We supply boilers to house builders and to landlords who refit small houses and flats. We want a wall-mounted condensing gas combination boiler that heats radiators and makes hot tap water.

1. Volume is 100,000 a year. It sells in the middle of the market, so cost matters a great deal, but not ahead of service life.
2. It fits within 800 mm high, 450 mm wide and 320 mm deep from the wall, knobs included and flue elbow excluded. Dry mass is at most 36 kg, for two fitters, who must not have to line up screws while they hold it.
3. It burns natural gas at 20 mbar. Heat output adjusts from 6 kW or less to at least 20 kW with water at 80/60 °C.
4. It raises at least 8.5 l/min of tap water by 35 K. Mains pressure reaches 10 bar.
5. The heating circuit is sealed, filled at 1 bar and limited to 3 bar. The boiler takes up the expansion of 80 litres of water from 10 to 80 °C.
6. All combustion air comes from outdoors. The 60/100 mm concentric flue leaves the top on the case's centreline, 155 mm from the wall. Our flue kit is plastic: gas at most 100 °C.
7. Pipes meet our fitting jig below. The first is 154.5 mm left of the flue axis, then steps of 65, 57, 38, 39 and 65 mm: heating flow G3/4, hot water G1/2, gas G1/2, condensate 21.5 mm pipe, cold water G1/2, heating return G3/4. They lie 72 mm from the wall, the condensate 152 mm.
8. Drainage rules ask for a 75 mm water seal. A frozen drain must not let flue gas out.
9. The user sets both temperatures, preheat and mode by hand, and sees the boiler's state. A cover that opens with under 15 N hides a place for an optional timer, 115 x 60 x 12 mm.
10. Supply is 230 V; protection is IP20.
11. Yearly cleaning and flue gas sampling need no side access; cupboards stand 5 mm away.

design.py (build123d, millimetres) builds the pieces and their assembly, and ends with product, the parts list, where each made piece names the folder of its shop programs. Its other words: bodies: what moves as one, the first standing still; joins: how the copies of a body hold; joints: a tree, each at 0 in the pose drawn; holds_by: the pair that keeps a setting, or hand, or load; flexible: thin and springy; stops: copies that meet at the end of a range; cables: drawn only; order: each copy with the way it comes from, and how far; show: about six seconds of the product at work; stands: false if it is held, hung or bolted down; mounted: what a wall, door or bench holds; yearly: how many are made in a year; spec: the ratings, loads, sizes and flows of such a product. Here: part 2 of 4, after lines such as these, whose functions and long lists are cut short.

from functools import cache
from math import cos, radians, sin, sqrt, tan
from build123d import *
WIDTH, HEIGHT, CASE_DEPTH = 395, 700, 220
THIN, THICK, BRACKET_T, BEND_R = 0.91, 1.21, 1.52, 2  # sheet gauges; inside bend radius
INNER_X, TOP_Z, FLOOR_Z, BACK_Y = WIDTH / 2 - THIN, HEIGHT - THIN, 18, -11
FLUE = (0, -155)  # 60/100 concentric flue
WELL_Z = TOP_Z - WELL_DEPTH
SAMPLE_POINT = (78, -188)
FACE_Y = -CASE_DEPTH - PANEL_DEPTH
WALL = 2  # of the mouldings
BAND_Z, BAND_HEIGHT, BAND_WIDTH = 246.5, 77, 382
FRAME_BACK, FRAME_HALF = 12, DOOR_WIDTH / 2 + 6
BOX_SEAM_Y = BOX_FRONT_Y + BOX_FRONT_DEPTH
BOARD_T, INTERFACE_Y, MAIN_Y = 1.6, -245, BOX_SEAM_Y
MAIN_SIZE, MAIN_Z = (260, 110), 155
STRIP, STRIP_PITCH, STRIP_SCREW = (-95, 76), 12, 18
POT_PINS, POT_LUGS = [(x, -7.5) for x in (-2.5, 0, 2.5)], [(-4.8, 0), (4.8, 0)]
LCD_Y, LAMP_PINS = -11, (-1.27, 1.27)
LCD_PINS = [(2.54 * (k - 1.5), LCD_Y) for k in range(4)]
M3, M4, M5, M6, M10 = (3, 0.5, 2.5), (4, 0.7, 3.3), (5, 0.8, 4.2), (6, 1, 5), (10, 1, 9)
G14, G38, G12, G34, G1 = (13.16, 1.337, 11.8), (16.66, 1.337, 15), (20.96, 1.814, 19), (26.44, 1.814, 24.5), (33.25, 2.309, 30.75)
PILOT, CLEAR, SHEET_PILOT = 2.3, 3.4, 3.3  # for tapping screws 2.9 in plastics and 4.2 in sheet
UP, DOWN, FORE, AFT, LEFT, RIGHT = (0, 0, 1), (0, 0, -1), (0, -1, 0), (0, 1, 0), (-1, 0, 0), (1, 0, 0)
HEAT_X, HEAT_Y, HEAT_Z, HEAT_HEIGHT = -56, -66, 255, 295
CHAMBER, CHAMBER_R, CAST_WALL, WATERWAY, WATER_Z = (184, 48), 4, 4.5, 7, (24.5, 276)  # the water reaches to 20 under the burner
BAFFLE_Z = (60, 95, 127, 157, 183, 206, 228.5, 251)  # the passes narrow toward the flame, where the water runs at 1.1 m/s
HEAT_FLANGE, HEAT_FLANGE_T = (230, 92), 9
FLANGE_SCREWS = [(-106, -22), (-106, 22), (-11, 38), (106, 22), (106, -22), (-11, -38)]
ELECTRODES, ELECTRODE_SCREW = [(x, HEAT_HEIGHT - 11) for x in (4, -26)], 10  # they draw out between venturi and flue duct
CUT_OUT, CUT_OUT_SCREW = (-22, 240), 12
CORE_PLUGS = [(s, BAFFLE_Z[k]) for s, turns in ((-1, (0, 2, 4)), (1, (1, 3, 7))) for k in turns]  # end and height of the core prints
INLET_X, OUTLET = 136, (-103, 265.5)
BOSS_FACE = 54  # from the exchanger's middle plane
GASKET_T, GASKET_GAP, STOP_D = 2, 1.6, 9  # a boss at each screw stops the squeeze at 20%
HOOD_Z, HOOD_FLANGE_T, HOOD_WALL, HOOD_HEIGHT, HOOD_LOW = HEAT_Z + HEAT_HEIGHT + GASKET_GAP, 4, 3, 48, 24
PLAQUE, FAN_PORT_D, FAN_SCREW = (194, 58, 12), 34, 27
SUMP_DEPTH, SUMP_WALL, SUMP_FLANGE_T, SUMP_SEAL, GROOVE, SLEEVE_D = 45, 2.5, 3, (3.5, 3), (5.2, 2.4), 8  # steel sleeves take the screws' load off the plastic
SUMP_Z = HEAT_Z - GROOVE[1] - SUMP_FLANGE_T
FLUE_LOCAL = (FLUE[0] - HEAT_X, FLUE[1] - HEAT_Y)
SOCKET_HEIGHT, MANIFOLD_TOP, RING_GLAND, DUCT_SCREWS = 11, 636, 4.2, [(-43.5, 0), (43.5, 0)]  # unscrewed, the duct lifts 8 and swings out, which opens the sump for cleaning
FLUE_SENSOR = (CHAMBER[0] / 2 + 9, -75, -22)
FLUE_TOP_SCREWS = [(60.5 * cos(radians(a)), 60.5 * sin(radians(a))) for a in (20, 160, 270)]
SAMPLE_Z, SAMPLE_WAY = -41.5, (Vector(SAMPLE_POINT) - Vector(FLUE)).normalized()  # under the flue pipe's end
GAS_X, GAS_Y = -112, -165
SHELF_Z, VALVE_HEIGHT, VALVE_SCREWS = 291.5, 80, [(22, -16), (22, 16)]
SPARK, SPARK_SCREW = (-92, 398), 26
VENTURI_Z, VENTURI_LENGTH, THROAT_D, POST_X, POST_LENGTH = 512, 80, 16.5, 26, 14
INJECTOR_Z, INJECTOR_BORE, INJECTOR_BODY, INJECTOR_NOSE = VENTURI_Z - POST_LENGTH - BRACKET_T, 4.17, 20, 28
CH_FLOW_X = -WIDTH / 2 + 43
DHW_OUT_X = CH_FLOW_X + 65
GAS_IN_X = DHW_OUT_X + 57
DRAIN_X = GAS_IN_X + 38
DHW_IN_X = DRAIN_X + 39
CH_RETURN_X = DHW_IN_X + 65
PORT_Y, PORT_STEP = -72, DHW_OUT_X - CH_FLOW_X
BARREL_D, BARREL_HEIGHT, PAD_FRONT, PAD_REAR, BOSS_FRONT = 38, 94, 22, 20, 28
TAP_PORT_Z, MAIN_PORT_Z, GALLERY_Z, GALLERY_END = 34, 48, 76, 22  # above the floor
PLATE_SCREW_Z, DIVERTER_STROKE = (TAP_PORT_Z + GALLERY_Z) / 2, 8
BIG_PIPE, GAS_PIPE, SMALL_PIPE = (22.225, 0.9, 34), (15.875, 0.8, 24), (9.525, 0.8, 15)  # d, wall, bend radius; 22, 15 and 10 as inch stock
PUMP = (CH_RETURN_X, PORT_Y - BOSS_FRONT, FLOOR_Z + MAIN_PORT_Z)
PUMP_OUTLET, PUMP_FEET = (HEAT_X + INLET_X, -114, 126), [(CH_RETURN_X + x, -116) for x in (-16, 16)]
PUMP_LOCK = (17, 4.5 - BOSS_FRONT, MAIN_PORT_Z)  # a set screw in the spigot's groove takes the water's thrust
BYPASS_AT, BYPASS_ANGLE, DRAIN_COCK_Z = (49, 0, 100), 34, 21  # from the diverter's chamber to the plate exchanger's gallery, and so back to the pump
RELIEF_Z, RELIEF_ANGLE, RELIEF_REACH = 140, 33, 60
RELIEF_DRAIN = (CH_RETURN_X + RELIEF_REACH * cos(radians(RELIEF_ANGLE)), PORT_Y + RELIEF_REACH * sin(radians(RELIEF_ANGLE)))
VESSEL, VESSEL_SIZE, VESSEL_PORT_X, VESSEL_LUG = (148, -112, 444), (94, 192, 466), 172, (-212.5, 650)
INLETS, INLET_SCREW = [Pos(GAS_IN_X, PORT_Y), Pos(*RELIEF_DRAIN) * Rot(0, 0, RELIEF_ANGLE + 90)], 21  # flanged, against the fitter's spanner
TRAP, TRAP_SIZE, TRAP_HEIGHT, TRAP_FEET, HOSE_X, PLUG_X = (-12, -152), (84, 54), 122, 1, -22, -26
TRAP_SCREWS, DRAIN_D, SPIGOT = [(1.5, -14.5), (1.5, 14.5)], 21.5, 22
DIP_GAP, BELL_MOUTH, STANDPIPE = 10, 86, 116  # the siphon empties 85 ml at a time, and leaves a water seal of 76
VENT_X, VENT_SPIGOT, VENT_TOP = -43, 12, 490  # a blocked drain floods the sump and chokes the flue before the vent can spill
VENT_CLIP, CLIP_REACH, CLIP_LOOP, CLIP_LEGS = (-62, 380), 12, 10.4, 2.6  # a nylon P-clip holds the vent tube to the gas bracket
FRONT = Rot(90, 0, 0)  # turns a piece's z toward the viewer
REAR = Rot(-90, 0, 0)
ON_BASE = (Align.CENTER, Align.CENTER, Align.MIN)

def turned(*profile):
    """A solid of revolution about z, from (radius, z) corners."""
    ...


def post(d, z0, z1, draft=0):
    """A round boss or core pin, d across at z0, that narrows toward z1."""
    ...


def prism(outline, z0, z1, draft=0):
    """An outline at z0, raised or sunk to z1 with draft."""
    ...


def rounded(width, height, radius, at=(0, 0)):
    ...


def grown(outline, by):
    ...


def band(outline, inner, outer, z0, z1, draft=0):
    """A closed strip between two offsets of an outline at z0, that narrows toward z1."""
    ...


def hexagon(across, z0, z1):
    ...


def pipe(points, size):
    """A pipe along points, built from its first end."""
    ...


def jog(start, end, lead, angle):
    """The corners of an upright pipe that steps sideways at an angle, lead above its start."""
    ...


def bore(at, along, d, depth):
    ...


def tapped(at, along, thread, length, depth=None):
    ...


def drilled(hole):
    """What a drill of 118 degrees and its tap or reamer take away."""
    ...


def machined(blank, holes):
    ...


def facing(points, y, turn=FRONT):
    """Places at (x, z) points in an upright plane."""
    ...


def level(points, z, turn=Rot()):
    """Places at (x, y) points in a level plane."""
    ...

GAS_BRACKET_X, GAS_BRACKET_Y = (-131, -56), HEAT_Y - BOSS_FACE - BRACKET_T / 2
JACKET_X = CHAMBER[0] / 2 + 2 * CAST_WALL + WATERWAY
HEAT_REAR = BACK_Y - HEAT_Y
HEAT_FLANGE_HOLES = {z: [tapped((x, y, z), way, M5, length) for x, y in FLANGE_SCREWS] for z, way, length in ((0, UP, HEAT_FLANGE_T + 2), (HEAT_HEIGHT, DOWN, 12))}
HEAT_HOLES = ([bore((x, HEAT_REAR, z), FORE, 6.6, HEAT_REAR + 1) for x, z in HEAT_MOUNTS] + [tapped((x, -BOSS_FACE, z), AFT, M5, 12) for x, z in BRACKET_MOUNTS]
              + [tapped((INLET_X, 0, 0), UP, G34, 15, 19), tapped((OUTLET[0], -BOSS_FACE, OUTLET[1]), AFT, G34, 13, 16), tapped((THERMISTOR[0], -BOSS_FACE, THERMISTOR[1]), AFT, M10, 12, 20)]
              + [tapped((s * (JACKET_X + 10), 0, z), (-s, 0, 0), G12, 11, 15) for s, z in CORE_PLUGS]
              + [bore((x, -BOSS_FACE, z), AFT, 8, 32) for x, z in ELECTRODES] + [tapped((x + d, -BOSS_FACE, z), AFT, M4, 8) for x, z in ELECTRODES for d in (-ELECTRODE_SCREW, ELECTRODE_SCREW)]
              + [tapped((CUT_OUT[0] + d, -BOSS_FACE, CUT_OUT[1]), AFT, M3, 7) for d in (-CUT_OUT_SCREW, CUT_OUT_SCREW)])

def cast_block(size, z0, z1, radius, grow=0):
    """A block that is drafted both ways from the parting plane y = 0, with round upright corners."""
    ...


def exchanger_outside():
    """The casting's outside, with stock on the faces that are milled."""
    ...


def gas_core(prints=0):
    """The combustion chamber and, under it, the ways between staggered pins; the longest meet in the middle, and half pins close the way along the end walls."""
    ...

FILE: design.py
@cache
def water_core(prints=0):
    """The jacket: nine passes, from the return at the bottom right to the flow at the top left."""
    with BuildPart() as core:
        add(cast_block(CHAMBER, *WATER_Z, CHAMBER_R, CAST_WALL + WATERWAY))
        with Locations(facing([OUTLET], 0)):
            add(post(22, CAST_WALL, BOSS_FACE + 3 + prints, 1.5))
        add(cast_block(CHAMBER, 0, HEAT_HEIGHT, CHAMBER_R, CAST_WALL), mode=Mode.SUBTRACT)
        for k, z in enumerate(BAFFLE_Z):
            with Locations((40 * (-1) ** k, 0, z)):
                Box(CHAMBER[0] + 40, HEAT_FLANGE[1], CAST_WALL, mode=Mode.SUBTRACT)
        for s, z in CORE_PLUGS:
            with Locations(Pos(0, 0, z) * Rot(0, 90 * s, 0)):
                add(post(16, JACKET_X - CAST_WALL - 3, JACKET_X + 12 + prints))
        with Locations((INLET_X, 0, 42)):
            Sphere(10.5, rotation=(0, 0, 180))
            Cylinder(9.5, INLET_X - JACKET_X + CAST_WALL + 3, align=ON_BASE, rotation=(0, -90, 0))
            add(post(20, 0, -46 - prints))
    return core.part

def make_heat_exchanger():
    with BuildPart() as exchanger:
        add(exchanger_outside())
        with Locations((0, (HEAT_REAR - BOSS_FACE) / 2, 0)):  # milled faces
            Box(WIDTH, HEAT_REAR + BOSS_FACE, HEAT_HEIGHT, align=ON_BASE, mode=Mode.INTERSECT)
        add(water_core(), mode=Mode.SUBTRACT)
        add([drilled(h) for h in HEAT_HOLES + HEAT_FLANGE_HOLES[0] + HEAT_FLANGE_HOLES[HEAT_HEIGHT]], mode=Mode.SUBTRACT)
        add(gas_core(), mode=Mode.SUBTRACT)
    return exchanger.part


HOOD_PORT = (GAS_X - HEAT_X, 0)
FAN_SCREWS = [(HOOD_PORT[0] + x, 0) for x in (-FAN_SCREW, FAN_SCREW)]
HOOD_HOLES = [tapped((x, y, HOOD_HEIGHT + GASKET_GAP), DOWN, M5, 10) for x, y in FAN_SCREWS]
PLAQUE_SEAT = PLAQUE[2] - (GASKET_T - GASKET_GAP) / 2


def hood_dome(inset):
    with BuildPart() as dome:
        add(prism(rounded(CHAMBER[0] + 2 * (HOOD_WALL - inset), CHAMBER[1] + 2 * (HOOD_WALL - inset), 10 - inset), PLAQUE_SEAT, HOOD_HEIGHT + 5, 2))
        with BuildSketch(Plane.XZ) as side:
            Polygon((-110, 0), (110, 0), (110, HOOD_LOW - 3 - inset), (-15, HOOD_HEIGHT - inset), (-110, HOOD_HEIGHT - inset), align=None)
            fillet(side.vertices().filter_by(lambda v: abs(v.X) < 50), 30)
        extrude(amount=50, both=True, mode=Mode.INTERSECT)
        fillet(dome.faces().filter_by(Plane.XY).sort_by(Axis.Z)[-1].edges().sort_by(Axis.X)[0], 4.5 - inset)
    return dome.part


def hood_casting():
    with BuildPart() as hood:
        add(prism(rounded(*HEAT_FLANGE, 10), 0, HOOD_FLANGE_T, 1.5))
        add(prism(rounded(PLAQUE[0] + 2 * HOOD_WALL + 1.6, PLAQUE[1] + 2 * HOOD_WALL + 1.6, 9), 0, PLAQUE_SEAT + HOOD_WALL, 2))
        fillet(hood.edges().group_by(Axis.Z)[-1], 2)
        add(hood_dome(0))
        add(prism(rounded(PLAQUE[0] + 2, PLAQUE[1] + 2, 6), 0, PLAQUE_SEAT, 3), mode=Mode.SUBTRACT)
        add(hood_dome(HOOD_WALL), mode=Mode.SUBTRACT)
        with Locations(FAN_SCREWS):
            add([post(10, HOOD_HEIGHT - 1, HOOD_HEIGHT - 14, 3), post(STOP_D, HOOD_HEIGHT, HOOD_HEIGHT + GASKET_GAP, 3)])
        with Locations(level([HOOD_PORT], HOOD_HEIGHT)):
            Hole(FAN_PORT_D / 2, 5)
        with Locations(FLANGE_SCREWS):
            add(post(STOP_D, 0, -GASKET_GAP, 3))
            add([post(5.6, 0, HOOD_FLANGE_T, -3), post(5.6, 0, -GASKET_GAP, -3)], mode=Mode.SUBTRACT)
    return hood.part


def make_burner_hood():
    return machined(hood_casting(), HOOD_HOLES)


def gasket(outline, opening, screws):
    with BuildPart() as sheet:
        with BuildSketch():
            add(outline)
            add(opening, mode=Mode.SUBTRACT)
            with Locations(screws):
                Circle(STOP_D / 2 + 0.3, mode=Mode.SUBTRACT)
        extrude(amount=GASKET_T)
    return sheet.part


def make_burner_gasket():
    return gasket(rounded(*HEAT_FLANGE, 10), rounded(PLAQUE[0] + 4, PLAQUE[1] + 4, 12), FLANGE_SCREWS)


def make_fan_gasket():
    return gasket(rounded(2 * FAN_SCREW + 16, 42, 8, HOOD_PORT), Pos(*HOOD_PORT) * Circle(FAN_PORT_D / 2), FAN_SCREWS)


def sump_outline(size, leg, radius):
    """Under the exchanger, with a leg forward under the flue."""
    front = FLUE_LOCAL[1] - leg / 2
    with BuildSketch() as outline:
        Rectangle(*size)
        with Locations((FLUE_LOCAL[0], front / 2)):
            Rectangle(leg, -front)
        fillet(outline.vertices(), radius)
    return outline.sketch


SUMP_LEG, COVER_WIDTH = 2 * (CHAMBER[0] / 2 - FLUE_LOCAL[0]), 86
SUMP_DRAIN = (HOSE_X - HEAT_X, TRAP[1] - HEAT_Y)
HOSE_BORE, HOSE_D = 18, 24
GROOVE_PATH, SUMP_HOLES = (CHAMBER[0] + 11, CHAMBER[1] + 11, 11), [tapped(FLUE_SENSOR, LEFT, M10, 12.5)]
DUCT_R, DUCT_WALL, DUCT_FOOT, DUCT_FLANGE, TOP_SPIGOT_R = (36.5, 33), 2.2, 8, 41, 28.7  # its outside radius at foot and top
RING_SEAT_R, RING_LIP_R, RING_LAND, KEEPER_SKIRT = TOP_SPIGOT_R + 2.4, TOP_SPIGOT_R + 1.4, 0.8, 4  # the upper ring lies between two narrow lips, which leave the duct room to swing


def make_sump_gasket():  # lies against the cover's inner rim
    return band(rounded(*GROOVE_PATH), -GROOVE[0] / 2, SUMP_SEAL[0] - GROOVE[0] / 2, 0, SUMP_SEAL[1])


def sump_moulding():
    room = sump_outline(CHAMBER, SUMP_LEG, 8)
    with BuildPart() as sump:
        add(prism(grown(room, SUMP_WALL), 0, -SUMP_DEPTH, 1.5))
        fillet(sump.edges().group_by(Axis.Z)[0], 2 + SUMP_WALL)
        add(prism(sump_outline(HEAT_FLANGE, COVER_WIDTH, 4), 0, -SUMP_FLANGE_T, 1.5))
        with Locations(Pos(FLUE_SENSOR) * Rot(0, -90, 0)):  # boss for the flue thermistor
            add(turned((0, 0), (7.3, 0), (7.5, 10), (0, 10)))
            add(post(8.8, 0, 11, 0.5), mode=Mode.SUBTRACT)
        add(prism(room, 0, SUMP_WALL - SUMP_DEPTH, 1.5), mode=Mode.SUBTRACT)
        fillet(sump.edges().filter_by_position(Axis.Z, SUMP_WALL - SUMP_DEPTH - 0.01, SUMP_WALL - SUMP_DEPTH + 0.01), 2)
        with Locations(SUMP_DRAIN):
            add(post(HOSE_BORE + 0.8, -SUMP_DEPTH, -SUMP_DEPTH - SPIGOT, 0.6))
            add(post(HOSE_BORE - 3.6, SUMP_WALL - SUMP_DEPTH, -SUMP_DEPTH - SPIGOT, 0.6), mode=Mode.SUBTRACT)
        with Locations(FLANGE_SCREWS):
            Hole((SLEEVE_D + 0.2) / 2, 5)
    return sump.part


def make_sump():
    return machined(sump_moulding(), SUMP_HOLES)


def make_sump_cover():
    path, rim, bore_r = rounded(*GROOVE_PATH), SUMP_FLANGE_T + GROOVE[1], DUCT_R[0] + 0.2
    with BuildPart() as cover:
        add(prism(sump_outline(HEAT_FLANGE, COVER_WIDTH, 4), 0, SUMP_FLANGE_T, 1.5))
        add(prism(rounded(*CHAMBER, 6), SUMP_FLANGE_T, 0, 1.5), mode=Mode.SUBTRACT)
        add([band(path, inner, inner + 2, SUMP_FLANGE_T, rim, 2) for inner in (-GROOVE[0] / 2 - 2, GROOVE[0] / 2)])  # the gasket lies between these rims
        with Locations(FLANGE_SCREWS):
            add(post(SLEEVE_D + 3.6, SUMP_FLANGE_T, rim, 2))
            Hole((SLEEVE_D - 0.1) / 2, 10)
        with Locations([(FLUE_LOCAL[0], -CHAMBER[1] / 2 - y) for y in (2.5, 8.5)]):  # ribs that carry the gasket across the flue way
            add(prism(rounded(SUMP_LEG - 1, 2.4, 0.6), 0, -14, 1))
        with Locations(FLUE_LOCAL):
            add(post(2 * DUCT_FLANGE + 0.4, 0, SOCKET_HEIGHT, 1))
            add(turned((0, 0), (bore_r - 0.1, 0), (bore_r, SOCKET_HEIGHT - 4.4), (bore_r + 2.15, SOCKET_HEIGHT - 4.4), (bore_r + 2.2, SOCKET_HEIGHT), (0, SOCKET_HEIGHT)), mode=Mode.SUBTRACT)
            with Locations(DUCT_SCREWS):
                add(post(6.6, 0, SOCKET_HEIGHT, 1))
                add(post(PILOT, SOCKET_HEIGHT, 2, 0.5), mode=Mode.SUBTRACT)
    return cover.part


MANIFOLD_LENGTH = MANIFOLD_TOP - WALL - SUMP_Z - SOCKET_HEIGHT


def make_flue_manifold():
    (foot, head), top, ledge = DUCT_R, MANIFOLD_LENGTH, MANIFOLD_LENGTH - RING_GLAND
    with BuildPart() as duct:
        add(prism(rounded(2 * DUCT_SCREWS[1][0] + 9, 12, 4), 0, 2.5, 2))
        add(turned((0, -DUCT_FOOT), (foot - 0.9, -DUCT_FOOT), (foot - 0.1, 2 - DUCT_FOOT), (foot, 0), (DUCT_FLANGE, 0), (DUCT_FLANGE - 0.1, 2.5), (foot, 2.5), (head, top), (0, top)))
        add(turned((0, -DUCT_FOOT), (foot - DUCT_WALL, -DUCT_FOOT), (head - DUCT_WALL, ledge - 2), (RING_LIP_R, ledge - RING_LAND), (RING_LIP_R, ledge), (RING_SEAT_R, ledge), (RING_SEAT_R + 0.1, top), (0, top)), mode=Mode.SUBTRACT)
        with Locations(DUCT_SCREWS):
            Hole(CLEAR / 2, 3)
    return duct.part


def make_flue_ring_keeper():
    """Welded on the duct's mouth, it closes the groove of the upper ring."""
    head = DUCT_R[1]
    return turned((RING_LIP_R, 0), (head + 0.05, 0), (head + 0.15, -KEEPER_SKIRT), (head + WALL, -KEEPER_SKIRT), (head + WALL - 0.1, WALL), (RING_SEAT_R + 0.2, WALL), (RING_LIP_R, RING_LAND))


FLUE_TOP_FLANGE, FLUE_SPLIT, FLUE_RIBS, FLUE_SEAL_D, AIR_SEAL_D = 73, -10, 6, 71, 108
AIR_STOP, FLUE_STOP, FLUE_END, COLLAR_GROOVE = -25, -33, MANIFOLD_TOP - WELL_Z - 12, (3, 7)  # the elbow's clamp grips under the collar's flare
FLUE_GASKET, SAMPLE_PAD = (65.5, 70.5, 1.5), 32.5
SAMPLE_HOLES = [tapped(SAMPLE_WAY * SAMPLE_PAD + (0, 0, SAMPLE_Z), -SAMPLE_WAY, M5, 8.5)]

def flue_top_moulding():
    (low, high), seat, r = COLLAR_GROOVE, AIR_SEAL_D / 2, TOP_SPIGOT_R
    with BuildPart() as top:
        with PolarLocations(41.5, FLUE_RIBS, start_angle=30):
            add(prism(rounded(20, 2, 0.3), FLUE_SPLIT, FLUE_STOP, 0.6))
        add(turned((38.2, FLUE_SPLIT), (39, AIR_STOP), (60, AIR_STOP), (60, FLUE_SPLIT)), mode=Mode.SUBTRACT)
        add(turned((FLUE_TOP_FLANGE, 0), (FLUE_TOP_FLANGE - 0.1, low - 0.4), (63.5, low), (63.5, high - 1), (65, high + 0.8), (64.9, 9.3), (64.2, 10), (58.5, 10), (seat + 0.1, 4), (seat, -5), (50.7, -5), (50.4, FLUE_STOP), (52.2, FLUE_STOP),
                   (52.6, -7), (55.9, -7), (56.1, 3.2), (59.5, 7.7), (61, 7.7), (61.2, 0), (FLUE_GASKET[0] - 0.5, 0), (FLUE_GASKET[0] - 0.4, 1), (FLUE_GASKET[1] + 0.4, 1), (FLUE_GASKET[1] + 0.5, 0)))  # socket for the 100 mm air duct, 29 deep
        add(turned((38.2, FLUE_SPLIT), (38, 3), (FLUE_SEAL_D / 2 + 0.1, 3), (FLUE_SEAL_D / 2, -7.5), (30.6, -7.5), (30.3, FLUE_STOP), (r - 2, FLUE_STOP), (r - 2.4, FLUE_END), (r - 1, FLUE_END), (r, FLUE_END + 2.5),
                   (r + 0.3, FLUE_STOP - 2.5), (32.55, FLUE_STOP - 2.5), (32.8, FLUE_SPLIT)))  # and for the 60 mm flue
        with Locations(Plane((0, 0, 0), x_dir=SAMPLE_WAY, z_dir=UP)):  # pad for the sampling tail
            add(prism(rounded(5, 10, 1, (SAMPLE_PAD - 2.5, 0)), FLUE_STOP - 2, SAMPLE_Z - 5.5, 0.6))
        with Locations(FLUE_TOP_SCREWS):
            add(post(5.6, 8.5, 0, 1))
            add(post(PILOT, 0, 7, 0.5), mode=Mode.SUBTRACT)
        with Locations(FLUE_TOP_SCREWS[:2]):  # pegs and clip for the elbow's clamp, which comes with the flue
            add(post(4, 9.5, 14, 3))
        add(prism(rounded(14, 3.5, 0.5, (0, -64.4)), low - 0.5, high + 0.8, 2))
    return top.part


def make_flue_top():
    return machined(flue_top_moulding(), SAMPLE_HOLES)


def make_flue_gasket():
    inner, outer, t = FLUE_GASKET
    return turned((inner, 0), (outer, 0), (outer, t), (inner, t))


def make_sampling_cap():
    with BuildPart() as cap:
        add(post(12.4, 0, 13, 1))
        fillet(cap.edges().group_by(Axis.Z)[-1], 1)
        with PolarLocations(6.1, 12):
            add(post(1.8, 0, 11, 1))
        add(post(7.7, 0, 11, 0.5), mode=Mode.SUBTRACT)
    return cap.part


def trap_outline(inset=0):
    return rounded(TRAP_SIZE[0] - 2 * inset, TRAP_SIZE[1] - 2 * inset, 24 - inset)


TRAP_OUTLET, TRAP_INLET, TRAP_NECK, TRAP_VENT = ((x - TRAP[0], 0) for x in (DRAIN_X, HOSE_X, PLUG_X, VENT_X))
TRAP_Z, NECK_LENGTH, DRAIN_SOCKET, HOSE_SOCKET = FLOOR_Z + TRAP_FEET, 13, 22, (8, -24)
TRAP_HOLES = [tapped((*TRAP_NECK, -NECK_LENGTH), UP, G34, NECK_LENGTH + WALL + 4)]


def standpipe(inset):
    """A socket for 21.5 mm overflow pipe, over an O-ring that the floor keeps in, and the siphon's tapered leg."""
    r, feet = DRAIN_D / 2 + 2.2 - inset, -TRAP_FEET if inset else 0
    return turned((0, feet), (r + 1.8, feet), (r + 1.75, 4.5 - inset), (r, 4.5 - inset), (r - 0.2, DRAIN_SOCKET + 2 - inset), (9 - inset, DRAIN_SOCKET + 2 - inset), (6 - inset, STANDPIPE), (0, STANDPIPE))


def trap_moulding():
    with BuildPart() as trap:
        add(prism(trap_outline(), TRAP_HEIGHT, 0, 1))
        fillet(trap.edges().group_by(Axis.Z)[0], 3)
        add(prism(trap_outline(WALL), TRAP_HEIGHT, WALL, 1), mode=Mode.SUBTRACT)
        fillet(trap.edges().filter_by_position(Axis.Z, WALL - 0.01, WALL + 0.01), 1)
        with Locations(TRAP_OUTLET):
            add([standpipe(0), post(DRAIN_D + 8, 0, -TRAP_FEET, 2)])
            add(standpipe(WALL), mode=Mode.SUBTRACT)
        with Locations(TRAP_NECK):  # the cleaning plug is reached from under the boiler
            add(post(31, 0, -NECK_LENGTH, 0.6))
            add(post(G34[2] - 0.2, WALL, -NECK_LENGTH, 0.6), mode=Mode.SUBTRACT)
        with Locations(TRAP_SCREWS):
            add([post(6, WALL, 10, 1), post(6, 0, -TRAP_FEET, 2)])
            add(post(PILOT, -TRAP_FEET, 8.2, 0.5), mode=Mode.SUBTRACT)
    return trap.part


def make_trap():
    return machined(trap_moulding(), TRAP_HOLES)


def dip_tube(inset):
    """The hose slides in its wide top, so that the trap can be lifted out."""
    (top, bottom), r = HOSE_SOCKET, HOSE_D / 2 + 1.3 - inset
    return turned((0, top), (r + 0.25 + inset / 5, top), (r + 0.4 - inset / 10, 0), (r, bottom), (r - 3.5, bottom - 6), (r - 4.5, DIP_GAP - TRAP_HEIGHT), (0, DIP_GAP - TRAP_HEIGHT))


def make_trap_lid():
    with BuildPart() as lid:
        add(prism(trap_outline(), 0, WALL))
        add(prism(trap_outline(WALL + 0.2), 0, -3, 2))
        add(prism(trap_outline(WALL + 1.6), 0, -3), mode=Mode.SUBTRACT)
        with Locations(TRAP_INLET):
            add(dip_tube(0))
            add(dip_tube(1.7), mode=Mode.SUBTRACT)
        with Locations(TRAP_OUTLET):  # the siphon's bell
            add(post(22, 0, BELL_MOUTH - TRAP_HEIGHT, 0.6))
            add(post(18.4, BELL_MOUTH - TRAP_HEIGHT, 0, 0.6), mode=Mode.SUBTRACT)
        with Locations(TRAP_VENT):  # spigot for the vent tube, which lets the water rise to the crest
            add(post(5.8, WALL, WALL + VENT_SPIGOT, 1))
            add(post(3, 0, WALL + VENT_SPIGOT, 0.5), mode=Mode.SUBTRACT)
    return lid.part


def make_trap_gasket():
    return band(trap_outline(), -9, -5.5, 0, 1.5)


HOSE_Z, HOSE_LENGTH = TRAP_Z + TRAP_HEIGHT - 6, 66  # on 18 of the sump's spigot, and 14 down in the trap


def make_condensate_hose():
    return turned((HOSE_BORE / 2, 0), (HOSE_D / 2, 0), (HOSE_D / 2, HOSE_LENGTH), (HOSE_BORE / 2, HOSE_LENGTH))


# ---- Gas column

VENTURI_HOLES = [tapped((x, 0, -POST_LENGTH), UP, M4, 8) for x in (-POST_X, POST_X)]
VENTURI_SPIGOT, THROAT_Z = 12, 12


def venturi_casting():
    top, throat = VENTURI_LENGTH, THROAT_D / 2
    with BuildPart() as venturi:
        with BuildSketch(Plane.XZ):
            with BuildLine():
                RadiusArc((20, 0), (throat, THROAT_Z), 12.5)
                Polyline((throat, THROAT_Z), (18.5, top + VENTURI_SPIGOT), (21.3, top + VENTURI_SPIGOT), (21.5, top), (28, top), (28, top - 2.5), (20, top - 4), (throat + 2.8, THROAT_Z + 1))
                RadiusArc((throat + 2.8, THROAT_Z + 1), (21, 4.8), -9.8)
                Polyline((21, 4.8), (32, 4.2), (32, 0), (20, 0))
            make_face()
        revolve(axis=Axis.Z)
        with Locations((-POST_X, 0), (POST_X, 0)):
            add(post(9, 0, -POST_LENGTH, 2))
    return venturi.part


def make_venturi():
    return machined(venturi_casting(), VENTURI_HOLES)


INJECTOR_D, INJECTOR_THREAD, INJECTOR_SOCKET = 21, 9, (16, 12)


def make_injector():
    with BuildPart() as injector:
        r = INJECTOR_D / 2
        add(turned((0, -INJECTOR_BODY), (r - 0.5, -INJECTOR_BODY), (r, 0.5 - INJECTOR_BODY), (r, -0.5), (r - 0.5, 0), (5, 0), (5, INJECTOR_THREAD - 1), (4, INJECTOR_THREAD),
                   (4, INJECTOR_NOSE - 1), (3, INJECTOR_NOSE), (0, INJECTOR_NOSE)))
        add(drilled(bore((0, 0, -INJECTOR_BODY), UP, *INJECTOR_SOCKET)), mode=Mode.SUBTRACT)
        Hole(INJECTOR_BORE / 2, 30)
    return injector.part


INJECTOR_PIPE_Z = (SHELF_Z + VALVE_HEIGHT + 10, INJECTOR_Z - INJECTOR_BODY + INJECTOR_SOCKET[1])


def make_injector_pipe():
    r, length = GAS_PIPE[0] / 2, INJECTOR_PIPE_Z[1] - INJECTOR_PIPE_Z[0]
    return turned((r - GAS_PIPE[1], 0), (r, 0), (r, length), (r - GAS_PIPE[1], length))


# ---- Water side

FORGE_DRAFT, FORGE_STOCK, SEAL_SEAT = 5, 1.2, (19, 2)
BYPASS = Pos(BYPASS_AT) * Rot(0, BYPASS_ANGLE, 0)
BYPASS_WAY = -BYPASS.z_axis.direction


@cache
def manifold_forging(hand):
    """The heating barrel stands on the origin; the pad for the plate exchanger lies toward the boiler's middle."""
    pad_x, end = -hand * PORT_STEP, FORGE_STOCK
    with BuildPart() as forging:
        add(turned((0, -end - 1.5), (BARREL_D / 2, -end), (BARREL_D / 2, BARREL_HEIGHT + end), (0, BARREL_HEIGHT + end + 1.5)))
        with Locations((pad_x, 0)):
            add(turned((0, -end - 1.2), (15, -end), (15, TAP_PORT_Z), (0, TAP_PORT_Z)))
        with Locations(Pos(0, 0, GALLERY_Z) * Rot(0, 90 * hand, 0)):
            add(turned((0, -PORT_STEP), (11, -PORT_STEP), (11, -10), (12.5, 0), (12.5, GALLERY_END - 1), (0, GALLERY_END)))
        pad, web = rounded(33, GALLERY_Z - TAP_PORT_Z + 33, 16.4, (pad_x, PLATE_SCREW_Z)), rounded(PORT_STEP, 60, 3, (pad_x / 2, 44))
        for turn, depth in ((FRONT, PAD_FRONT), (FRONT, -PAD_REAR - end)):
            with Locations(turn):
                add([prism(pad, 0, depth, FORGE_DRAFT), prism(web, 0, 2.5 if depth > 0 else -2.5, FORGE_DRAFT)])
        with Locations(Pos(0, 0, MAIN_PORT_Z) * FRONT):
            add(post(BARREL_D - 1, 0, BOSS_FRONT, FORGE_DRAFT))
            if hand > 0:  # a wide mouth takes the pump's O-ring past the set screw's hole, and a cone leads it in
                add(turned((0, BOSS_FRONT), (13.6, BOSS_FRONT), (13, BOSS_FRONT - 7), (11.5, BOSS_FRONT - 11), (0, BOSS_FRONT - 11)), mode=Mode.SUBTRACT)
        if hand < 0:
            add(BYPASS * turned((0, -72), (9.5, -72), (9.5, -20), (11.5, -16), (11.5, -1), (0, 0)))
    return forging.part


def manifold_holes(hand):
    pad_x = -hand * PORT_STEP
    holes = [tapped((0, 0, 0), UP, G34, 14, 18), tapped((pad_x, 0, 0), UP, G12, 14, 18), bore((pad_x, 0, 0), UP, 12, TAP_PORT_Z),
             tapped((hand * GALLERY_END, 0, GALLERY_Z), (-hand, 0, 0), G38, 10, 13), bore((hand * GALLERY_END, 0, GALLERY_Z), (-hand, 0, 0), 14, GALLERY_END + PORT_STEP)]
    if hand < 0:  # diverter, flow pipe, drain cock and bypass
        return holes + [tapped((0, 0, BARREL_HEIGHT), DOWN, G34, 9, 66), bore((0, 0, 0), UP, 18, 36), tapped((0, -BOSS_FRONT, MAIN_PORT_Z), AFT, G34, 14, 18),
                        tapped((0, -BARREL_D / 2, DRAIN_COCK_Z), AFT, M10, 13), tapped(BYPASS_AT, BYPASS_WAY, G38, 10, 13), bore(BYPASS_AT, BYPASS_WAY, 12, 72)]
    return holes + [tapped((0, 0, BARREL_HEIGHT), DOWN, G12, 13, 80), bore((0, -BOSS_FRONT, MAIN_PORT_Z), AFT, 23.5, 21) | {"ream": 24},  # relief valve, pump, turbine and pressure sensor
                    tapped((pad_x, -PAD_FRONT, TAP_PORT_Z), AFT, G12, 12, 22), tapped((pad_x, -PAD_FRONT, GALLERY_Z), AFT, G14, 12, 18), tapped(PUMP_LOCK, LEFT, M4, 7)]


def plate_ports(hand):
    """The rear face's holes: two waterways and, between them, the plate exchanger's screw."""
    x = -hand * PORT_STEP
    return [bore((x, PAD_REAR, z), FORE, 13, PAD_REAR) for z in (TAP_PORT_Z, GALLERY_Z)] + [bore((x, PAD_REAR, PLATE_SCREW_Z), FORE, 5.5, PAD_REAR + PAD_FRONT + 2)]


def manifold(hand):
    with BuildPart() as block:
        add(manifold_forging(hand))
        with Locations((0, PAD_REAR - 50, 0)):  # milled faces
            Box(WIDTH, 100, 2 * BARREL_HEIGHT, align=ON_BASE, mode=Mode.INTERSECT)
        add(post(BARREL_D + 2, BARREL_HEIGHT, BARREL_HEIGHT + 5), mode=Mode.SUBTRACT)
        add([drilled(h) for h in manifold_holes(hand) + plate_ports(hand)], mode=Mode.SUBTRACT)
        with Locations(facing([(-hand * PORT_STEP, z) for z in (TAP_PORT_Z, GALLERY_Z)], PAD_REAR)):
            add(post(SEAL_SEAT[0], 0, SEAL_SEAT[1]), mode=Mode.SUBTRACT)
    return block.part


def make_flow_manifold():
    return manifold(-1)


def make_return_manifold():
    return manifold(1)


SOCKET_DEPTH = 10  # from a coupler's shoulder to the pipe's end
FLOW_PORTS = [(CH_FLOW_X, PORT_Y - BOSS_FRONT, FLOOR_Z + MAIN_PORT_Z), (HEAT_X + OUTLET[0], HEAT_Y - BOSS_FACE, HEAT_Z + OUTLET[1])]
FLOW_RUN_Y, VESSEL_PORT_Z = -196, VESSEL[2] - VESSEL_SIZE[2] / 2 - 8
FLOW_WAY = [(x, y, z) for (x, face, z), order in zip(FLOW_PORTS, (1, -1)) for y in (face - SOCKET_DEPTH, FLOW_RUN_Y)[::order]]
UNION = Pos(PUMP_OUTLET) * Pos(0, 0, 1.6)  # flat-faced, over its washer: the pump draws out forward
RETURN_WAY = jog(tuple(UNION.position + (0, 0, 2)), (HEAT_X + INLET_X, HEAT_Y, HEAT_Z - SOCKET_DEPTH), 38, 45)
GAS_WAY = jog((GAS_IN_X, PORT_Y, FLOOR_Z - THICK + SOCKET_DEPTH), (GAS_X, GAS_Y, SHELF_Z - SOCKET_DEPTH), 105, 65)
VESSEL_WAY = [(CH_RETURN_X + GALLERY_END + SOCKET_DEPTH, PORT_Y, FLOOR_Z + GALLERY_Z), (VESSEL_PORT_X, PORT_Y, FLOOR_Z + GALLERY_Z), (VESSEL_PORT_X, PORT_Y, VESSEL_PORT_Z)]
RELIEF_WAY = [(CH_RETURN_X + 20 * cos(radians(RELIEF_ANGLE)), PORT_Y + 20 * sin(radians(RELIEF_ANGLE)), RELIEF_Z), (*RELIEF_DRAIN, RELIEF_Z), (*RELIEF_DRAIN, GAS_WAY[0][2])]


def make_flow_pipe():
    return pipe(FLOW_WAY, BIG_PIPE)


def make_return_pipe():
    return pipe(RETURN_WAY, BIG_PIPE)


def make_gas_pipe():
    return pipe(GAS_WAY, GAS_PIPE)


def make_vessel_pipe():
    return pipe(VESSEL_WAY, SMALL_PIPE)


def make_relief_pipe():
    return pipe(RELIEF_WAY, GAS_PIPE)


# ---- Standard parts

def screw(d, length, head, height, tip=0.6):
    """A pan or button head screw with a cross recess; the shank points down."""
    with BuildPart() as part:
        add(turned((0, -length), (d / 2 - tip, -length), (d / 2, tip - length), (d / 2, 0), (head / 2, 0), (head / 2, 0.45 * height), (0.3 * head, height), (0, height)))
        with Locations((0, 0, height)):
            for angle in (0, 90):
                Box(0.5 * head, 0.12 * head, height, rotation=(0, 0, angle), mode=Mode.SUBTRACT)
    return part.part


def cap_screw(length, d=5, head=8.5):
    with BuildPart() as part:
        add(turned((0, -length), (d / 2 - 0.6, -length), (d / 2, 0.6 - length), (d / 2, 0), (head / 2, 0), (head / 2, 0.9 * d), (head / 2 - 0.4, d), (0, d)))
        add(hexagon(d - 1, 0.45 * d, d), mode=Mode.SUBTRACT)
    return part.part


def grooved_pin():
    ridges = [Rot(0, 0, a + side) * Pos(1.39, 0) * post(0.42, 0, -9.1) for a in (30, 150, 270) for side in (-17, 17)]
    return unit([turned((0, -10), (1.15, -10), (1.5, -9.1), (1.5, 0), (2.6, 0), (2, 1.15), (1, 1.7), (0, 1.8)), *ridges])


def nut(d, across, height):
    with BuildPart() as part:
        add(hexagon(across, 0, height))
        Hole(d / 2, height)
    return part.part


def o_ring(d, cord):
    with BuildPart() as ring:
        Torus((d + cord) / 2, cord / 2)
    return ring.part


def grommet(hole, inside, panel, flange):
    with BuildPart() as ring:
        add([post(flange, 0, 2), post(flange, -panel, -panel - 2)])
        fillet(ring.edges().filter_by(GeomType.CIRCLE), 0.8)
        add(post(hole, 0, -panel))
        Hole(inside / 2, 10)
    return ring.part


def unit(solids, hollows=()):
    """The outside of a bought unit, less its ports and fixing holes."""
    with BuildPart() as part:
        add(solids)
        if hollows:
            add(hollows, mode=Mode.SUBTRACT)
    return part.part


def block(x0, x1, y0, y1, z0, z1, radius=2):
    return prism(rounded(x1 - x0, y1 - y0, radius, ((x0 + x1) / 2, (y0 + y1) / 2)), z0, z1)


def coupler(thread, size, across, length):
    """A compression fitting, with its olive and nut, on a male thread that points down."""
    return unit([post(thread[0], 0, -length), hexagon(across, 0, 6), post(across - 4, 6, 9), hexagon(across, 9, 25)], [post(size[0], SOCKET_DEPTH, 25), post(min(size[0] - 3, thread[0] - 6), -length, 25)])


def flanged_coupler():
    return unit([coupler(G12, GAS_PIPE, 24, 18), prism(Circle(18) - Circle(9), 0, -4), prism(rounded(2 * INLET_SCREW + 12, 12, 5.9) - Circle(9), 0, -4)], [Pos(x, 0) * post(4.5, 0, -4) for x in (-INLET_SCREW, INLET_SCREW)])


def ring(inside, outside, z0, z1):
    return turned((inside / 2, z0), (outside / 2, z0), (outside / 2, z1), (inside / 2, z1))


def nipple(thread, across):
    return unit([post(thread[0], 13, -16), hexagon(across, 0, -5)], [post(thread[0] - 8, 13, -16)])


# ---- Bought units

def make_plaque():
    ports = [Pos(8 * i, 8 * j) * post(4, 0, PLAQUE[2]) for i in range(-10, 11) for j in range(-2, 3)]
    return unit([prism(rounded(*PLAQUE[:2], 6), 0, PLAQUE[2])], ports)


def make_plaque_tape():
    return unit([prism(rounded(*PLAQUE[:2], 11), 0, GASKET_GAP - SQUEEZE)], [prism(rounded(*CHAMBER, 6), 0, GASKET_T)])


ELECTRODE_FLANGE, ELECTRODE_END, SPARK_GAP = 2.5, 16, 3.5


def electrode(rods):
    wires = [Pos(0, y) * post(2, 0, -58) for y in rods]
    return unit([block(-14, 14, -7, 7, 0, ELECTRODE_FLANGE, 6), post(7.6, 8, -36), post(4, 8, ELECTRODE_END), *wires], [Pos(x, 0) * post(4.4, 0, 3) for x in (-ELECTRODE_SCREW, ELECTRODE_SCREW)])


BIMETAL_THERMOSTAT_CAP = 17  # cap's brim
BIMETAL_THERMOSTAT_CAP_H = 4.5  # top of the cap's collar
BIMETAL_THERMOSTAT_BODY = 15  # body diameter
BIMETAL_THERMOSTAT_BODY_H = 11  # top of the body
BIMETAL_THERMOSTAT_TOP = 20  # top of the tabs
BIMETAL_THERMOSTAT_TAB = 6.3  # tab width
BIMETAL_THERMOSTAT_TAB_T = 0.8  # tab thickness
BIMETAL_THERMOSTAT_PITCH = 24  # between the screws
BIMETAL_THERMOSTAT_HOLE = 3.4  # screw hole
BIMETAL_THERMOSTAT_LONG = 32  # length over the bracket


def make_bimetal_thermostat_body():
    with BuildPart() as body:
        with Locations((0, 0, 0.6)):
            Cylinder(BIMETAL_THERMOSTAT_BODY / 2 - 0.5, BIMETAL_THERMOSTAT_BODY_H - 0.6, align=(Align.CENTER, Align.CENTER, Align.MIN))
        with Locations((0, 0, BIMETAL_THERMOSTAT_CAP_H)):
            Cylinder(BIMETAL_THERMOSTAT_BODY / 2, BIMETAL_THERMOSTAT_BODY_H - BIMETAL_THERMOSTAT_CAP_H, align=(Align.CENTER, Align.CENTER, Align.MIN))
        fillet(body.edges().group_by(Axis.Z)[-1], 0.4)
        with Locations((0, 0, BIMETAL_THERMOSTAT_BODY_H)):
            Box(1.6, BIMETAL_THERMOSTAT_BODY - 2, 3, align=(Align.CENTER, Align.CENTER, Align.CENTER))  # the rib between the tabs
    return body.part

def make_bimetal_thermostat_cap():
    with BuildPart() as cap:
        Cylinder(BIMETAL_THERMOSTAT_CAP / 2, 1.5, align=(Align.CENTER, Align.CENTER, Align.MIN))
        fillet(cap.edges().group_by(Axis.Z)[0], 0.5)
        Cylinder(BIMETAL_THERMOSTAT_BODY / 2 - 0.1, BIMETAL_THERMOSTAT_CAP_H, align=(Align.CENTER, Align.CENTER, Align.MIN))  # the collar, crimped on the body
        with Locations((0, 0, 0.6)):
            Cylinder(BIMETAL_THERMOSTAT_BODY / 2 - 0.5, BIMETAL_THERMOSTAT_CAP_H, align=(Align.CENTER, Align.CENTER, Align.MIN), mode=Mode.SUBTRACT)
    return cap.part


def make_bimetal_thermostat_bracket():
    a, b, c = BIMETAL_THERMOSTAT_CAP / 2 + 0.1, BIMETAL_THERMOSTAT_CAP / 2 + 0.3, BIMETAL_THERMOSTAT_LONG / 2
    with BuildPart() as bracket:
        with BuildSketch(Plane.XZ):  # seen from the side: the ring lies on the brim, the ears step down to the surface
            with BuildLine():
                Polyline((-c, 0.1), (-b, 0.1), (-a, 1.5), (a, 1.5), (b, 0.1), (c, 0.1), (c, 0.7), (b + 0.45, 0.7), (a + 0.45, 2.1), (-a - 0.45, 2.1), (-b - 0.45, 0.7), (-c, 0.7), close=True)
            make_face()
        extrude(amount=15, both=True)
        with BuildSketch():
            with BuildSketch(mode=Mode.PRIVATE) as rounds:
                Circle(BIMETAL_THERMOSTAT_CAP / 2 + 1.6)
                with Locations((-BIMETAL_THERMOSTAT_PITCH / 2, 0), (BIMETAL_THERMOSTAT_PITCH / 2, 0)):
                    Circle((BIMETAL_THERMOSTAT_LONG - BIMETAL_THERMOSTAT_PITCH) / 2)
            make_hull(rounds.sketch.edges())
            Circle(BIMETAL_THERMOSTAT_BODY / 2 + 0.1, mode=Mode.SUBTRACT)
            with Locations((-BIMETAL_THERMOSTAT_PITCH / 2, 0), (BIMETAL_THERMOSTAT_PITCH / 2, 0)):
                Circle(BIMETAL_THERMOSTAT_HOLE / 2, mode=Mode.SUBTRACT)
        extrude(amount=5, mode=Mode.INTERSECT)
    return bracket.part


def make_bimetal_thermostat_tabs():
    with BuildPart() as tabs:
        for s in (-1, 1):
            with Locations((s * 3.9, 0, BIMETAL_THERMOSTAT_BODY_H + BIMETAL_THERMOSTAT_TAB_T / 2)):
                Box(5, BIMETAL_THERMOSTAT_TAB, BIMETAL_THERMOSTAT_TAB_T)
            with Locations((s * 3.4, 0, BIMETAL_THERMOSTAT_BODY_H)):
                Cylinder(1.5, 1.5, align=(Align.CENTER, Align.CENTER, Align.MIN))  # rivet
            with Locations((s * (6.4 - BIMETAL_THERMOSTAT_TAB_T / 2), 0, BIMETAL_THERMOSTAT_BODY_H)):
                Box(BIMETAL_THERMOSTAT_TAB_T, BIMETAL_THERMOSTAT_TAB, BIMETAL_THERMOSTAT_TOP - BIMETAL_THERMOSTAT_BODY_H, align=(Align.CENTER, Align.CENTER, Align.MIN))
            with Locations(Location((s * 6, 0, BIMETAL_THERMOSTAT_TOP - 4), (0, 90, 0))):
                Cylinder(0.9, 3, mode=Mode.SUBTRACT)  # the receptacle snaps in this hole
        chamfer(tabs.edges().group_by(Axis.Z)[-1].filter_by(Axis.X), 1)
    return tabs.part


def make_gas_valve():
    top, d = VALVE_HEIGHT, GAS_PIPE[0]
    return unit([block(-19, 31, -25, 25, 0, top, 5), block(29, 54, -20, 20, 22, 70, 4), Pos(6, -25, 48) * FRONT * post(36, 0, 8, 20), hexagon(23, 0, -24), hexagon(23, top, top + 24)],
                [post(d, -SOCKET_DEPTH, -24), post(d, top + SOCKET_DEPTH, top + 24), post(13, -24, top + 24), *[Pos(*at) * post(5, 0, 13) for at in VALVE_SCREWS]])


def make_spark_generator():
    return unit([block(-20, 20, -20, 14, 0, 17), block(-32, 32, -6, 6, 0, 2, 5), Pos(8, 14, 9) * REAR * post(8, 0, 10)], [Pos(x, 0) * post(4.5, 0, 2) for x in (-SPARK_SCREW, SPARK_SCREW)])


FAN_Z = VENTURI_Z + VENTURI_LENGTH
FAN_FOOT, FAN_OUTLET_Y = HOOD_Z + HOOD_HEIGHT + GASKET_GAP - FAN_Z, HEAT_Y - GAS_Y


def make_fan():
    outlet = Pos(0, FAN_OUTLET_Y)
    return unit([post(60, 0, 16), post(130, 16, 44, 3), post(100, 44, 78, 4), block(-20, 20, 0, FAN_OUTLET_Y + 20, 16, 36, 19), outlet * post(40, FAN_FOOT, 16), outlet * block(-33, 33, -21, 21, FAN_FOOT, FAN_FOOT + 4, 8),
                 block(20, 44, -50, -36, 50, 70)],
                [post(48, 0, 4), post(43.2, 0, 13), post(37, 0, 20), post(120, 19, 41), block(-17, 17, 0, FAN_OUTLET_Y + 17, 19, 33, 16), outlet * post(FAN_PORT_D, FAN_FOOT, 20),
                 Pos(0, 0, 8.5) * FRONT * post(4, 0, 31), *[outlet * Pos(x, 0) * post(5.5, FAN_FOOT, FAN_FOOT + 4) for x in (-FAN_SCREW, FAN_SCREW)]])


PLATE_X, PLATE_SPAN = (DHW_OUT_X + DHW_IN_X) / 2, DHW_IN_X - DHW_OUT_X
PLATE_PORTS = [(x, FLOOR_Z + z) for x in (DHW_OUT_X, DHW_IN_X) for z in (TAP_PORT_Z, GALLERY_Z)]


def make_plate_exchanger():
    half, rise = PLATE_SPAN / 2, (GALLERY_Z - TAP_PORT_Z) / 2
    plates = [block(-half - 17, half + 17, -rise - 16, rise + 16, -z, -z - 1.5, 16) for z in range(0, 36, 3)]
    ways = [Pos(x, y) * post(13, 0, -28) for x in (-half, half) for y in (-rise, rise)] + [block(-half, half, y - 13, y + 13, -14, -30) for y in (-rise, rise)]
    return unit([block(-half - 16, half + 16, -rise - 15, rise + 15, 0, -34.5, 15), *plates], ways + [Pos(x, 0) * post(5, 0, -11) for x in (-half, half)])


def make_pump():
    """Its suction spigot points up z; the motor lies toward -z, and y is down. The terminal box is at the right, clear of the union's spanner."""
    outlet = Pos(PUMP_OUTLET[0] - PUMP[0], 0, PUMP_OUTLET[1] - PUMP[1]) * FRONT
    seat = PUMP_OUTLET[2] - PUMP[2]
    spigot = turned((0, 0), (11.9, 0), (11.9, 2.3), (10.2, 2.3), (10.2, 6.7), (11.9, 6.7), (11.9, 12), (9.95, 12), (9.95, 15.5), (11.9, 15.5), (11.9, 17.5), (0, 17.5))
    return unit([spigot, post(92, 0, -32), post(84, -32, -104, 2), block(-26, 26, 30, MAIN_PORT_Z, -4, -28), block(30, 66, -30, 30, -44, -96, 4), outlet * post(27, 0, seat), outlet * post(G1[0], seat - 11, seat),
                 Pos(24, 0, -16) * FRONT * post(24, 0, 72), Pos(24, 0, -16) * FRONT * post(8, 72, 80)],
                [post(16, 17.5, -10), post(76, -5, -25), outlet * post(19, 0, seat),
                 *[Pos(x - PUMP[0], MAIN_PORT_Z, y - PUMP[1]) * FRONT * post(5, 0, 12) for x, y in PUMP_FEET]])


SEAT_Z = (-31, -60)


def make_diverter():  # its actuator unclips for service, and is drawn in one with it
    ports = [Rot(0, 0, 45 + 90 * k) * block(1.25, 15, 1.25, 15, z - BARREL_HEIGHT - half, z - BARREL_HEIGHT + half, 0.5) for k in range(4) for z, half in ((GALLERY_Z, 7), (MAIN_PORT_Z, 10))]  # a cage, open at any angle
    return unit([post(24.4, 0, -64), post(G34[0], 0, -7), hexagon(30, 0, 8), post(20, 8, 14), post(48, 14, 44, 2), block(-14, 14, -34, 0, 16, 40)],
                [post(14, -10, -64), post(22, *SEAT_Z), post(4.1, -10, 24), *ports])


def make_diverter_stem():
    return unit([post(4, 20, SEAT_Z[1] + DIVERTER_STROKE), post(16, SEAT_Z[0], SEAT_Z[0] - 3), post(16, SEAT_Z[1] + DIVERTER_STROKE, SEAT_Z[1] + DIVERTER_STROKE + 3)])


def make_bypass():  # its spring and poppet are inside, and it is drawn shut
    return unit([post(G38[0], -1, -8.5), post(6, -8, -42), post(11.9, -42, -56)], [hexagon(8, 0, -5), post(8, -45, -56)])


def make_drain_cock():
    return unit([post(10, 0, -9), hexagon(12, 0, 7), post(9, 7, 20)], [post(5, 4, 20), post(5, -2, -9)])


def make_relief_valve():
    outlet = Pos(0, 0, RELIEF_Z - FLOOR_Z - BARREL_HEIGHT) * Rot(0, 90, 0)
    return unit([post(G12[0], 0, -10), hexagon(25, 0, 8), post(25, 8, 48), post(28, 48, 62, 3), outlet * post(20, 0, 20), outlet * hexagon(23, 18, 34)], [post(13, -10, 16), outlet * post(13, -6, 20), outlet * post(GAS_PIPE[0], 20, 34)])


def make_vessel():
    width, depth, height = VESSEL_SIZE
    port = Pos(VESSEL_PORT_X - VESSEL[0], PORT_Y - VESSEL[1], VESSEL_PORT_Z - VESSEL[2])
    lug = Pos(0, VESSEL_LUG[0] - VESSEL[1], VESSEL_LUG[1] - VESSEL[2]) * REAR
    with BuildPart() as vessel:
        with BuildSketch(Plane.YZ):
            RectangleRounded(depth, height, 45)
        extrude(amount=width / 2, both=True)
        fillet(vessel.faces().filter_by(Axis.X).edges(), 22)
        with BuildSketch(Plane.YZ):  # the crimped seam
            RectangleRounded(depth + 6, height + 6, 48)
        extrude(amount=4, both=True)
        add([port * post(14, 0, 20), port * hexagon(16, 2, -12), lug * post(12, 0, 24), Pos(-20, -depth / 2, 0) * FRONT * post(8, -4, 10)])
        add([port * post(SMALL_PIPE[0], 0, -12), port * post(7, 0, 40), lug * post(5, 0, 14)], mode=Mode.SUBTRACT)
    return vessel.part


def make_flow_sensor():
    return unit([post(G12[0], 0, -10), hexagon(23, 0, 8), post(18, 8, 20), block(-8, 8, 4, 15, 10, 19), post(3, 0, -26), block(-4, 4, -0.5, 0.5, -17, -26, 0.2)])


def make_pressure_sensor():
    return unit([post(G14[0], 0, -9), hexagon(20, 0, 7), post(22, 7, 22), block(-7, 7, -4, 4, 22, 30)])


def make_thermistor():
    return unit([post(10, 0, -9), post(4, 0, -19), hexagon(13, 0, 6), block(-4, 4, -3, 3, 6, 15, 1)])


def make_return_thermistor():
    r = BIG_PIPE[0] / 2
    return unit([block(-5, 5, -r - 10, -r + 2, 2, 10, 1)], [post(2 * r, 0, 12)])


def make_thermistor_clip():  # strip of 0.6, which springs over the pipe
    return unit([ring(BIG_PIPE[0], BIG_PIPE[0] + 1.2, 0, 12)], [make_return_thermistor(), block(-7, 7, 0, 20, 0, 12)])


def make_pot_body():
    pins = [Pos(x, y) * block(-0.4, 0.4, -0.2, 0.2, -3.5, 5, 0.1) for x, y in POT_PINS] + [Pos(x, y) * block(-0.4, 0.4, -0.9, 0.9, -3.5, 10, 0.1) for x, y in POT_LUGS]
    return unit([block(-4.75, 4.75, -5.6, 5, 0, 10, 0.8), block(-4.25, 4.25, -7.8, -3.3, 4.2, 5.8, 0.2), post(7, 10, 15), *pins], [post(6.12, 8, 15)])


def make_pot_shaft():
    return unit([post(6, 8.2, 25)], [block(-5, 5, 1.5, 6, 18, 25, 0.5)])


def make_display():
    return unit([block(-26, 26, -14, 10.5, 0, 27, 1)] + [Pos(x, y) * post(0.6, 0, -3) for x, y in LCD_PINS])


def make_lamp():
    return unit([post(3.8, 0, 1), post(3, 1, 3.66), Pos(0, 0, 3.66) * Sphere(1.5)] + [Pos(x, 0) * post(0.5, 0, -4) for x in LAMP_PINS])


POLES = [STRIP_PITCH * k for k in range(-2, 3)]


def make_strip_tubes():
    return unit([Pos(x, 0, 3.6) * FRONT * ring(3.4, 5, -7, 7) for x in POLES])


def make_strip_housing():
    solids = [block(POLES[0], POLES[-1], -3, 3, 0, 5, 0.5)] + [part for x in POLES for part in (block(x - 3.6, x + 3.6, -9.5, 9.5, 0, 7.2, 0.5), *[Pos(x, y) * post(6.4, 7, 14) for y in (-4.5, 4.5)])]
    return unit(solids, [Pos(x, 0, 3.6) * FRONT * post(5, -10, 10) for x in POLES] + [Pos(x, 0) * post(2.7, 0, 5) for x in (-STRIP_SCREW, STRIP_SCREW)])


def make_earth_tag():
    return unit([post(8, 0, 0.8), block(-2, 2, -10, 0, 0, 0.8, 0.3), Pos(0, -8, 2) * FRONT * post(4, 0, 11)], [post(4.3, 0, 1)])


def make_gland():
    return unit([post(16, 0, -8), hexagon(19, 0, 3.5), post(15.2, 3.5, 5.5), turned((0, 5.5), (10.6, 5.5), (10.6, 19), (7.6, 25), (0, 25))], [post(7, -8, 25)])


def make_sampling_nipple():
    return unit([post(10, 0, -8), hexagon(13, 0, 3), post(8, 3, 12), post(5.6, -8, -16)], [post(2.5, -16, 12)])


def make_vent_clip():  # drawn closed, about its screw
    loop = Pos(CLIP_REACH, 0, CLIP_LOOP / 2) * FRONT
    return unit([loop * post(CLIP_LOOP, -5, 5), block(-5, CLIP_REACH, -5, 5, 0, CLIP_LEGS, 4)], [loop * post(SILICONE_TUBE[0], -5, 5), post(4.4, 0, CLIP_LEGS)])


SILICONE_TUBE, AT_CLIP = (8, 1.5, 20), facing([VENT_CLIP], GAS_BRACKET_Y - BRACKET_T / 2)[0]
VENT_TUBE = jog((VENT_X, TRAP[1], TRAP_Z + TRAP_HEIGHT + WALL), (VENT_CLIP[0] + CLIP_REACH, AT_CLIP.position.Y - CLIP_LOOP / 2, VENT_TOP), 22, 45)
SAMPLE_TUBE = [SAMPLE_WAY * (SAMPLE_PAD + 3) + (*FLUE, WELL_Z + SAMPLE_Z), (*SAMPLE_POINT, WELL_Z + SAMPLE_Z), (*SAMPLE_POINT, WELL_Z - 8)]


AT_FRONT, AT_BOX = Pos(0, FACE_Y, 0) * FRONT, Pos(0, BOX_SEAM_Y, 0) * FRONT
AT_HEAT, AT_HOOD, AT_SUMP = (Pos(HEAT_X, HEAT_Y, z) for z in (HEAT_Z, HOOD_Z, SUMP_Z))
AT_FLUE, AT_TRAP, AT_MAIN = Pos(*FLUE, WELL_Z), Pos(*TRAP, TRAP_Z), Pos(0, MAIN_Y, MAIN_Z) * Rot(0, 0, 180) * FRONT
AT_STRIP, AT_INTERFACE = Pos(STRIP[0], BOX_SEAM_Y, STRIP[1]) * REAR, Pos(0, INTERFACE_Y + BOARD_T, BAND_Z) * FRONT
AT_CUT_OUT = AT_HEAT * facing([CUT_OUT], -BOSS_FACE)[0]
UNDER_FLOOR, SQUEEZE = FLOOR_Z - THICK, (GASKET_T - GASKET_GAP) / 2
LIFT = 3.1  # the heads of the panel screws are the lowest point
AT_DUCT, HANDS = Pos(*FLUE, SUMP_Z + SOCKET_HEIGHT), [Pos(0, 0, HEIGHT / 2) * Rot(0, a, 0) for a in (0, 180)]
KNOB_Y, FRAME_Y = FACE_Y - WALL, FACE_Y + FRAME_BACK
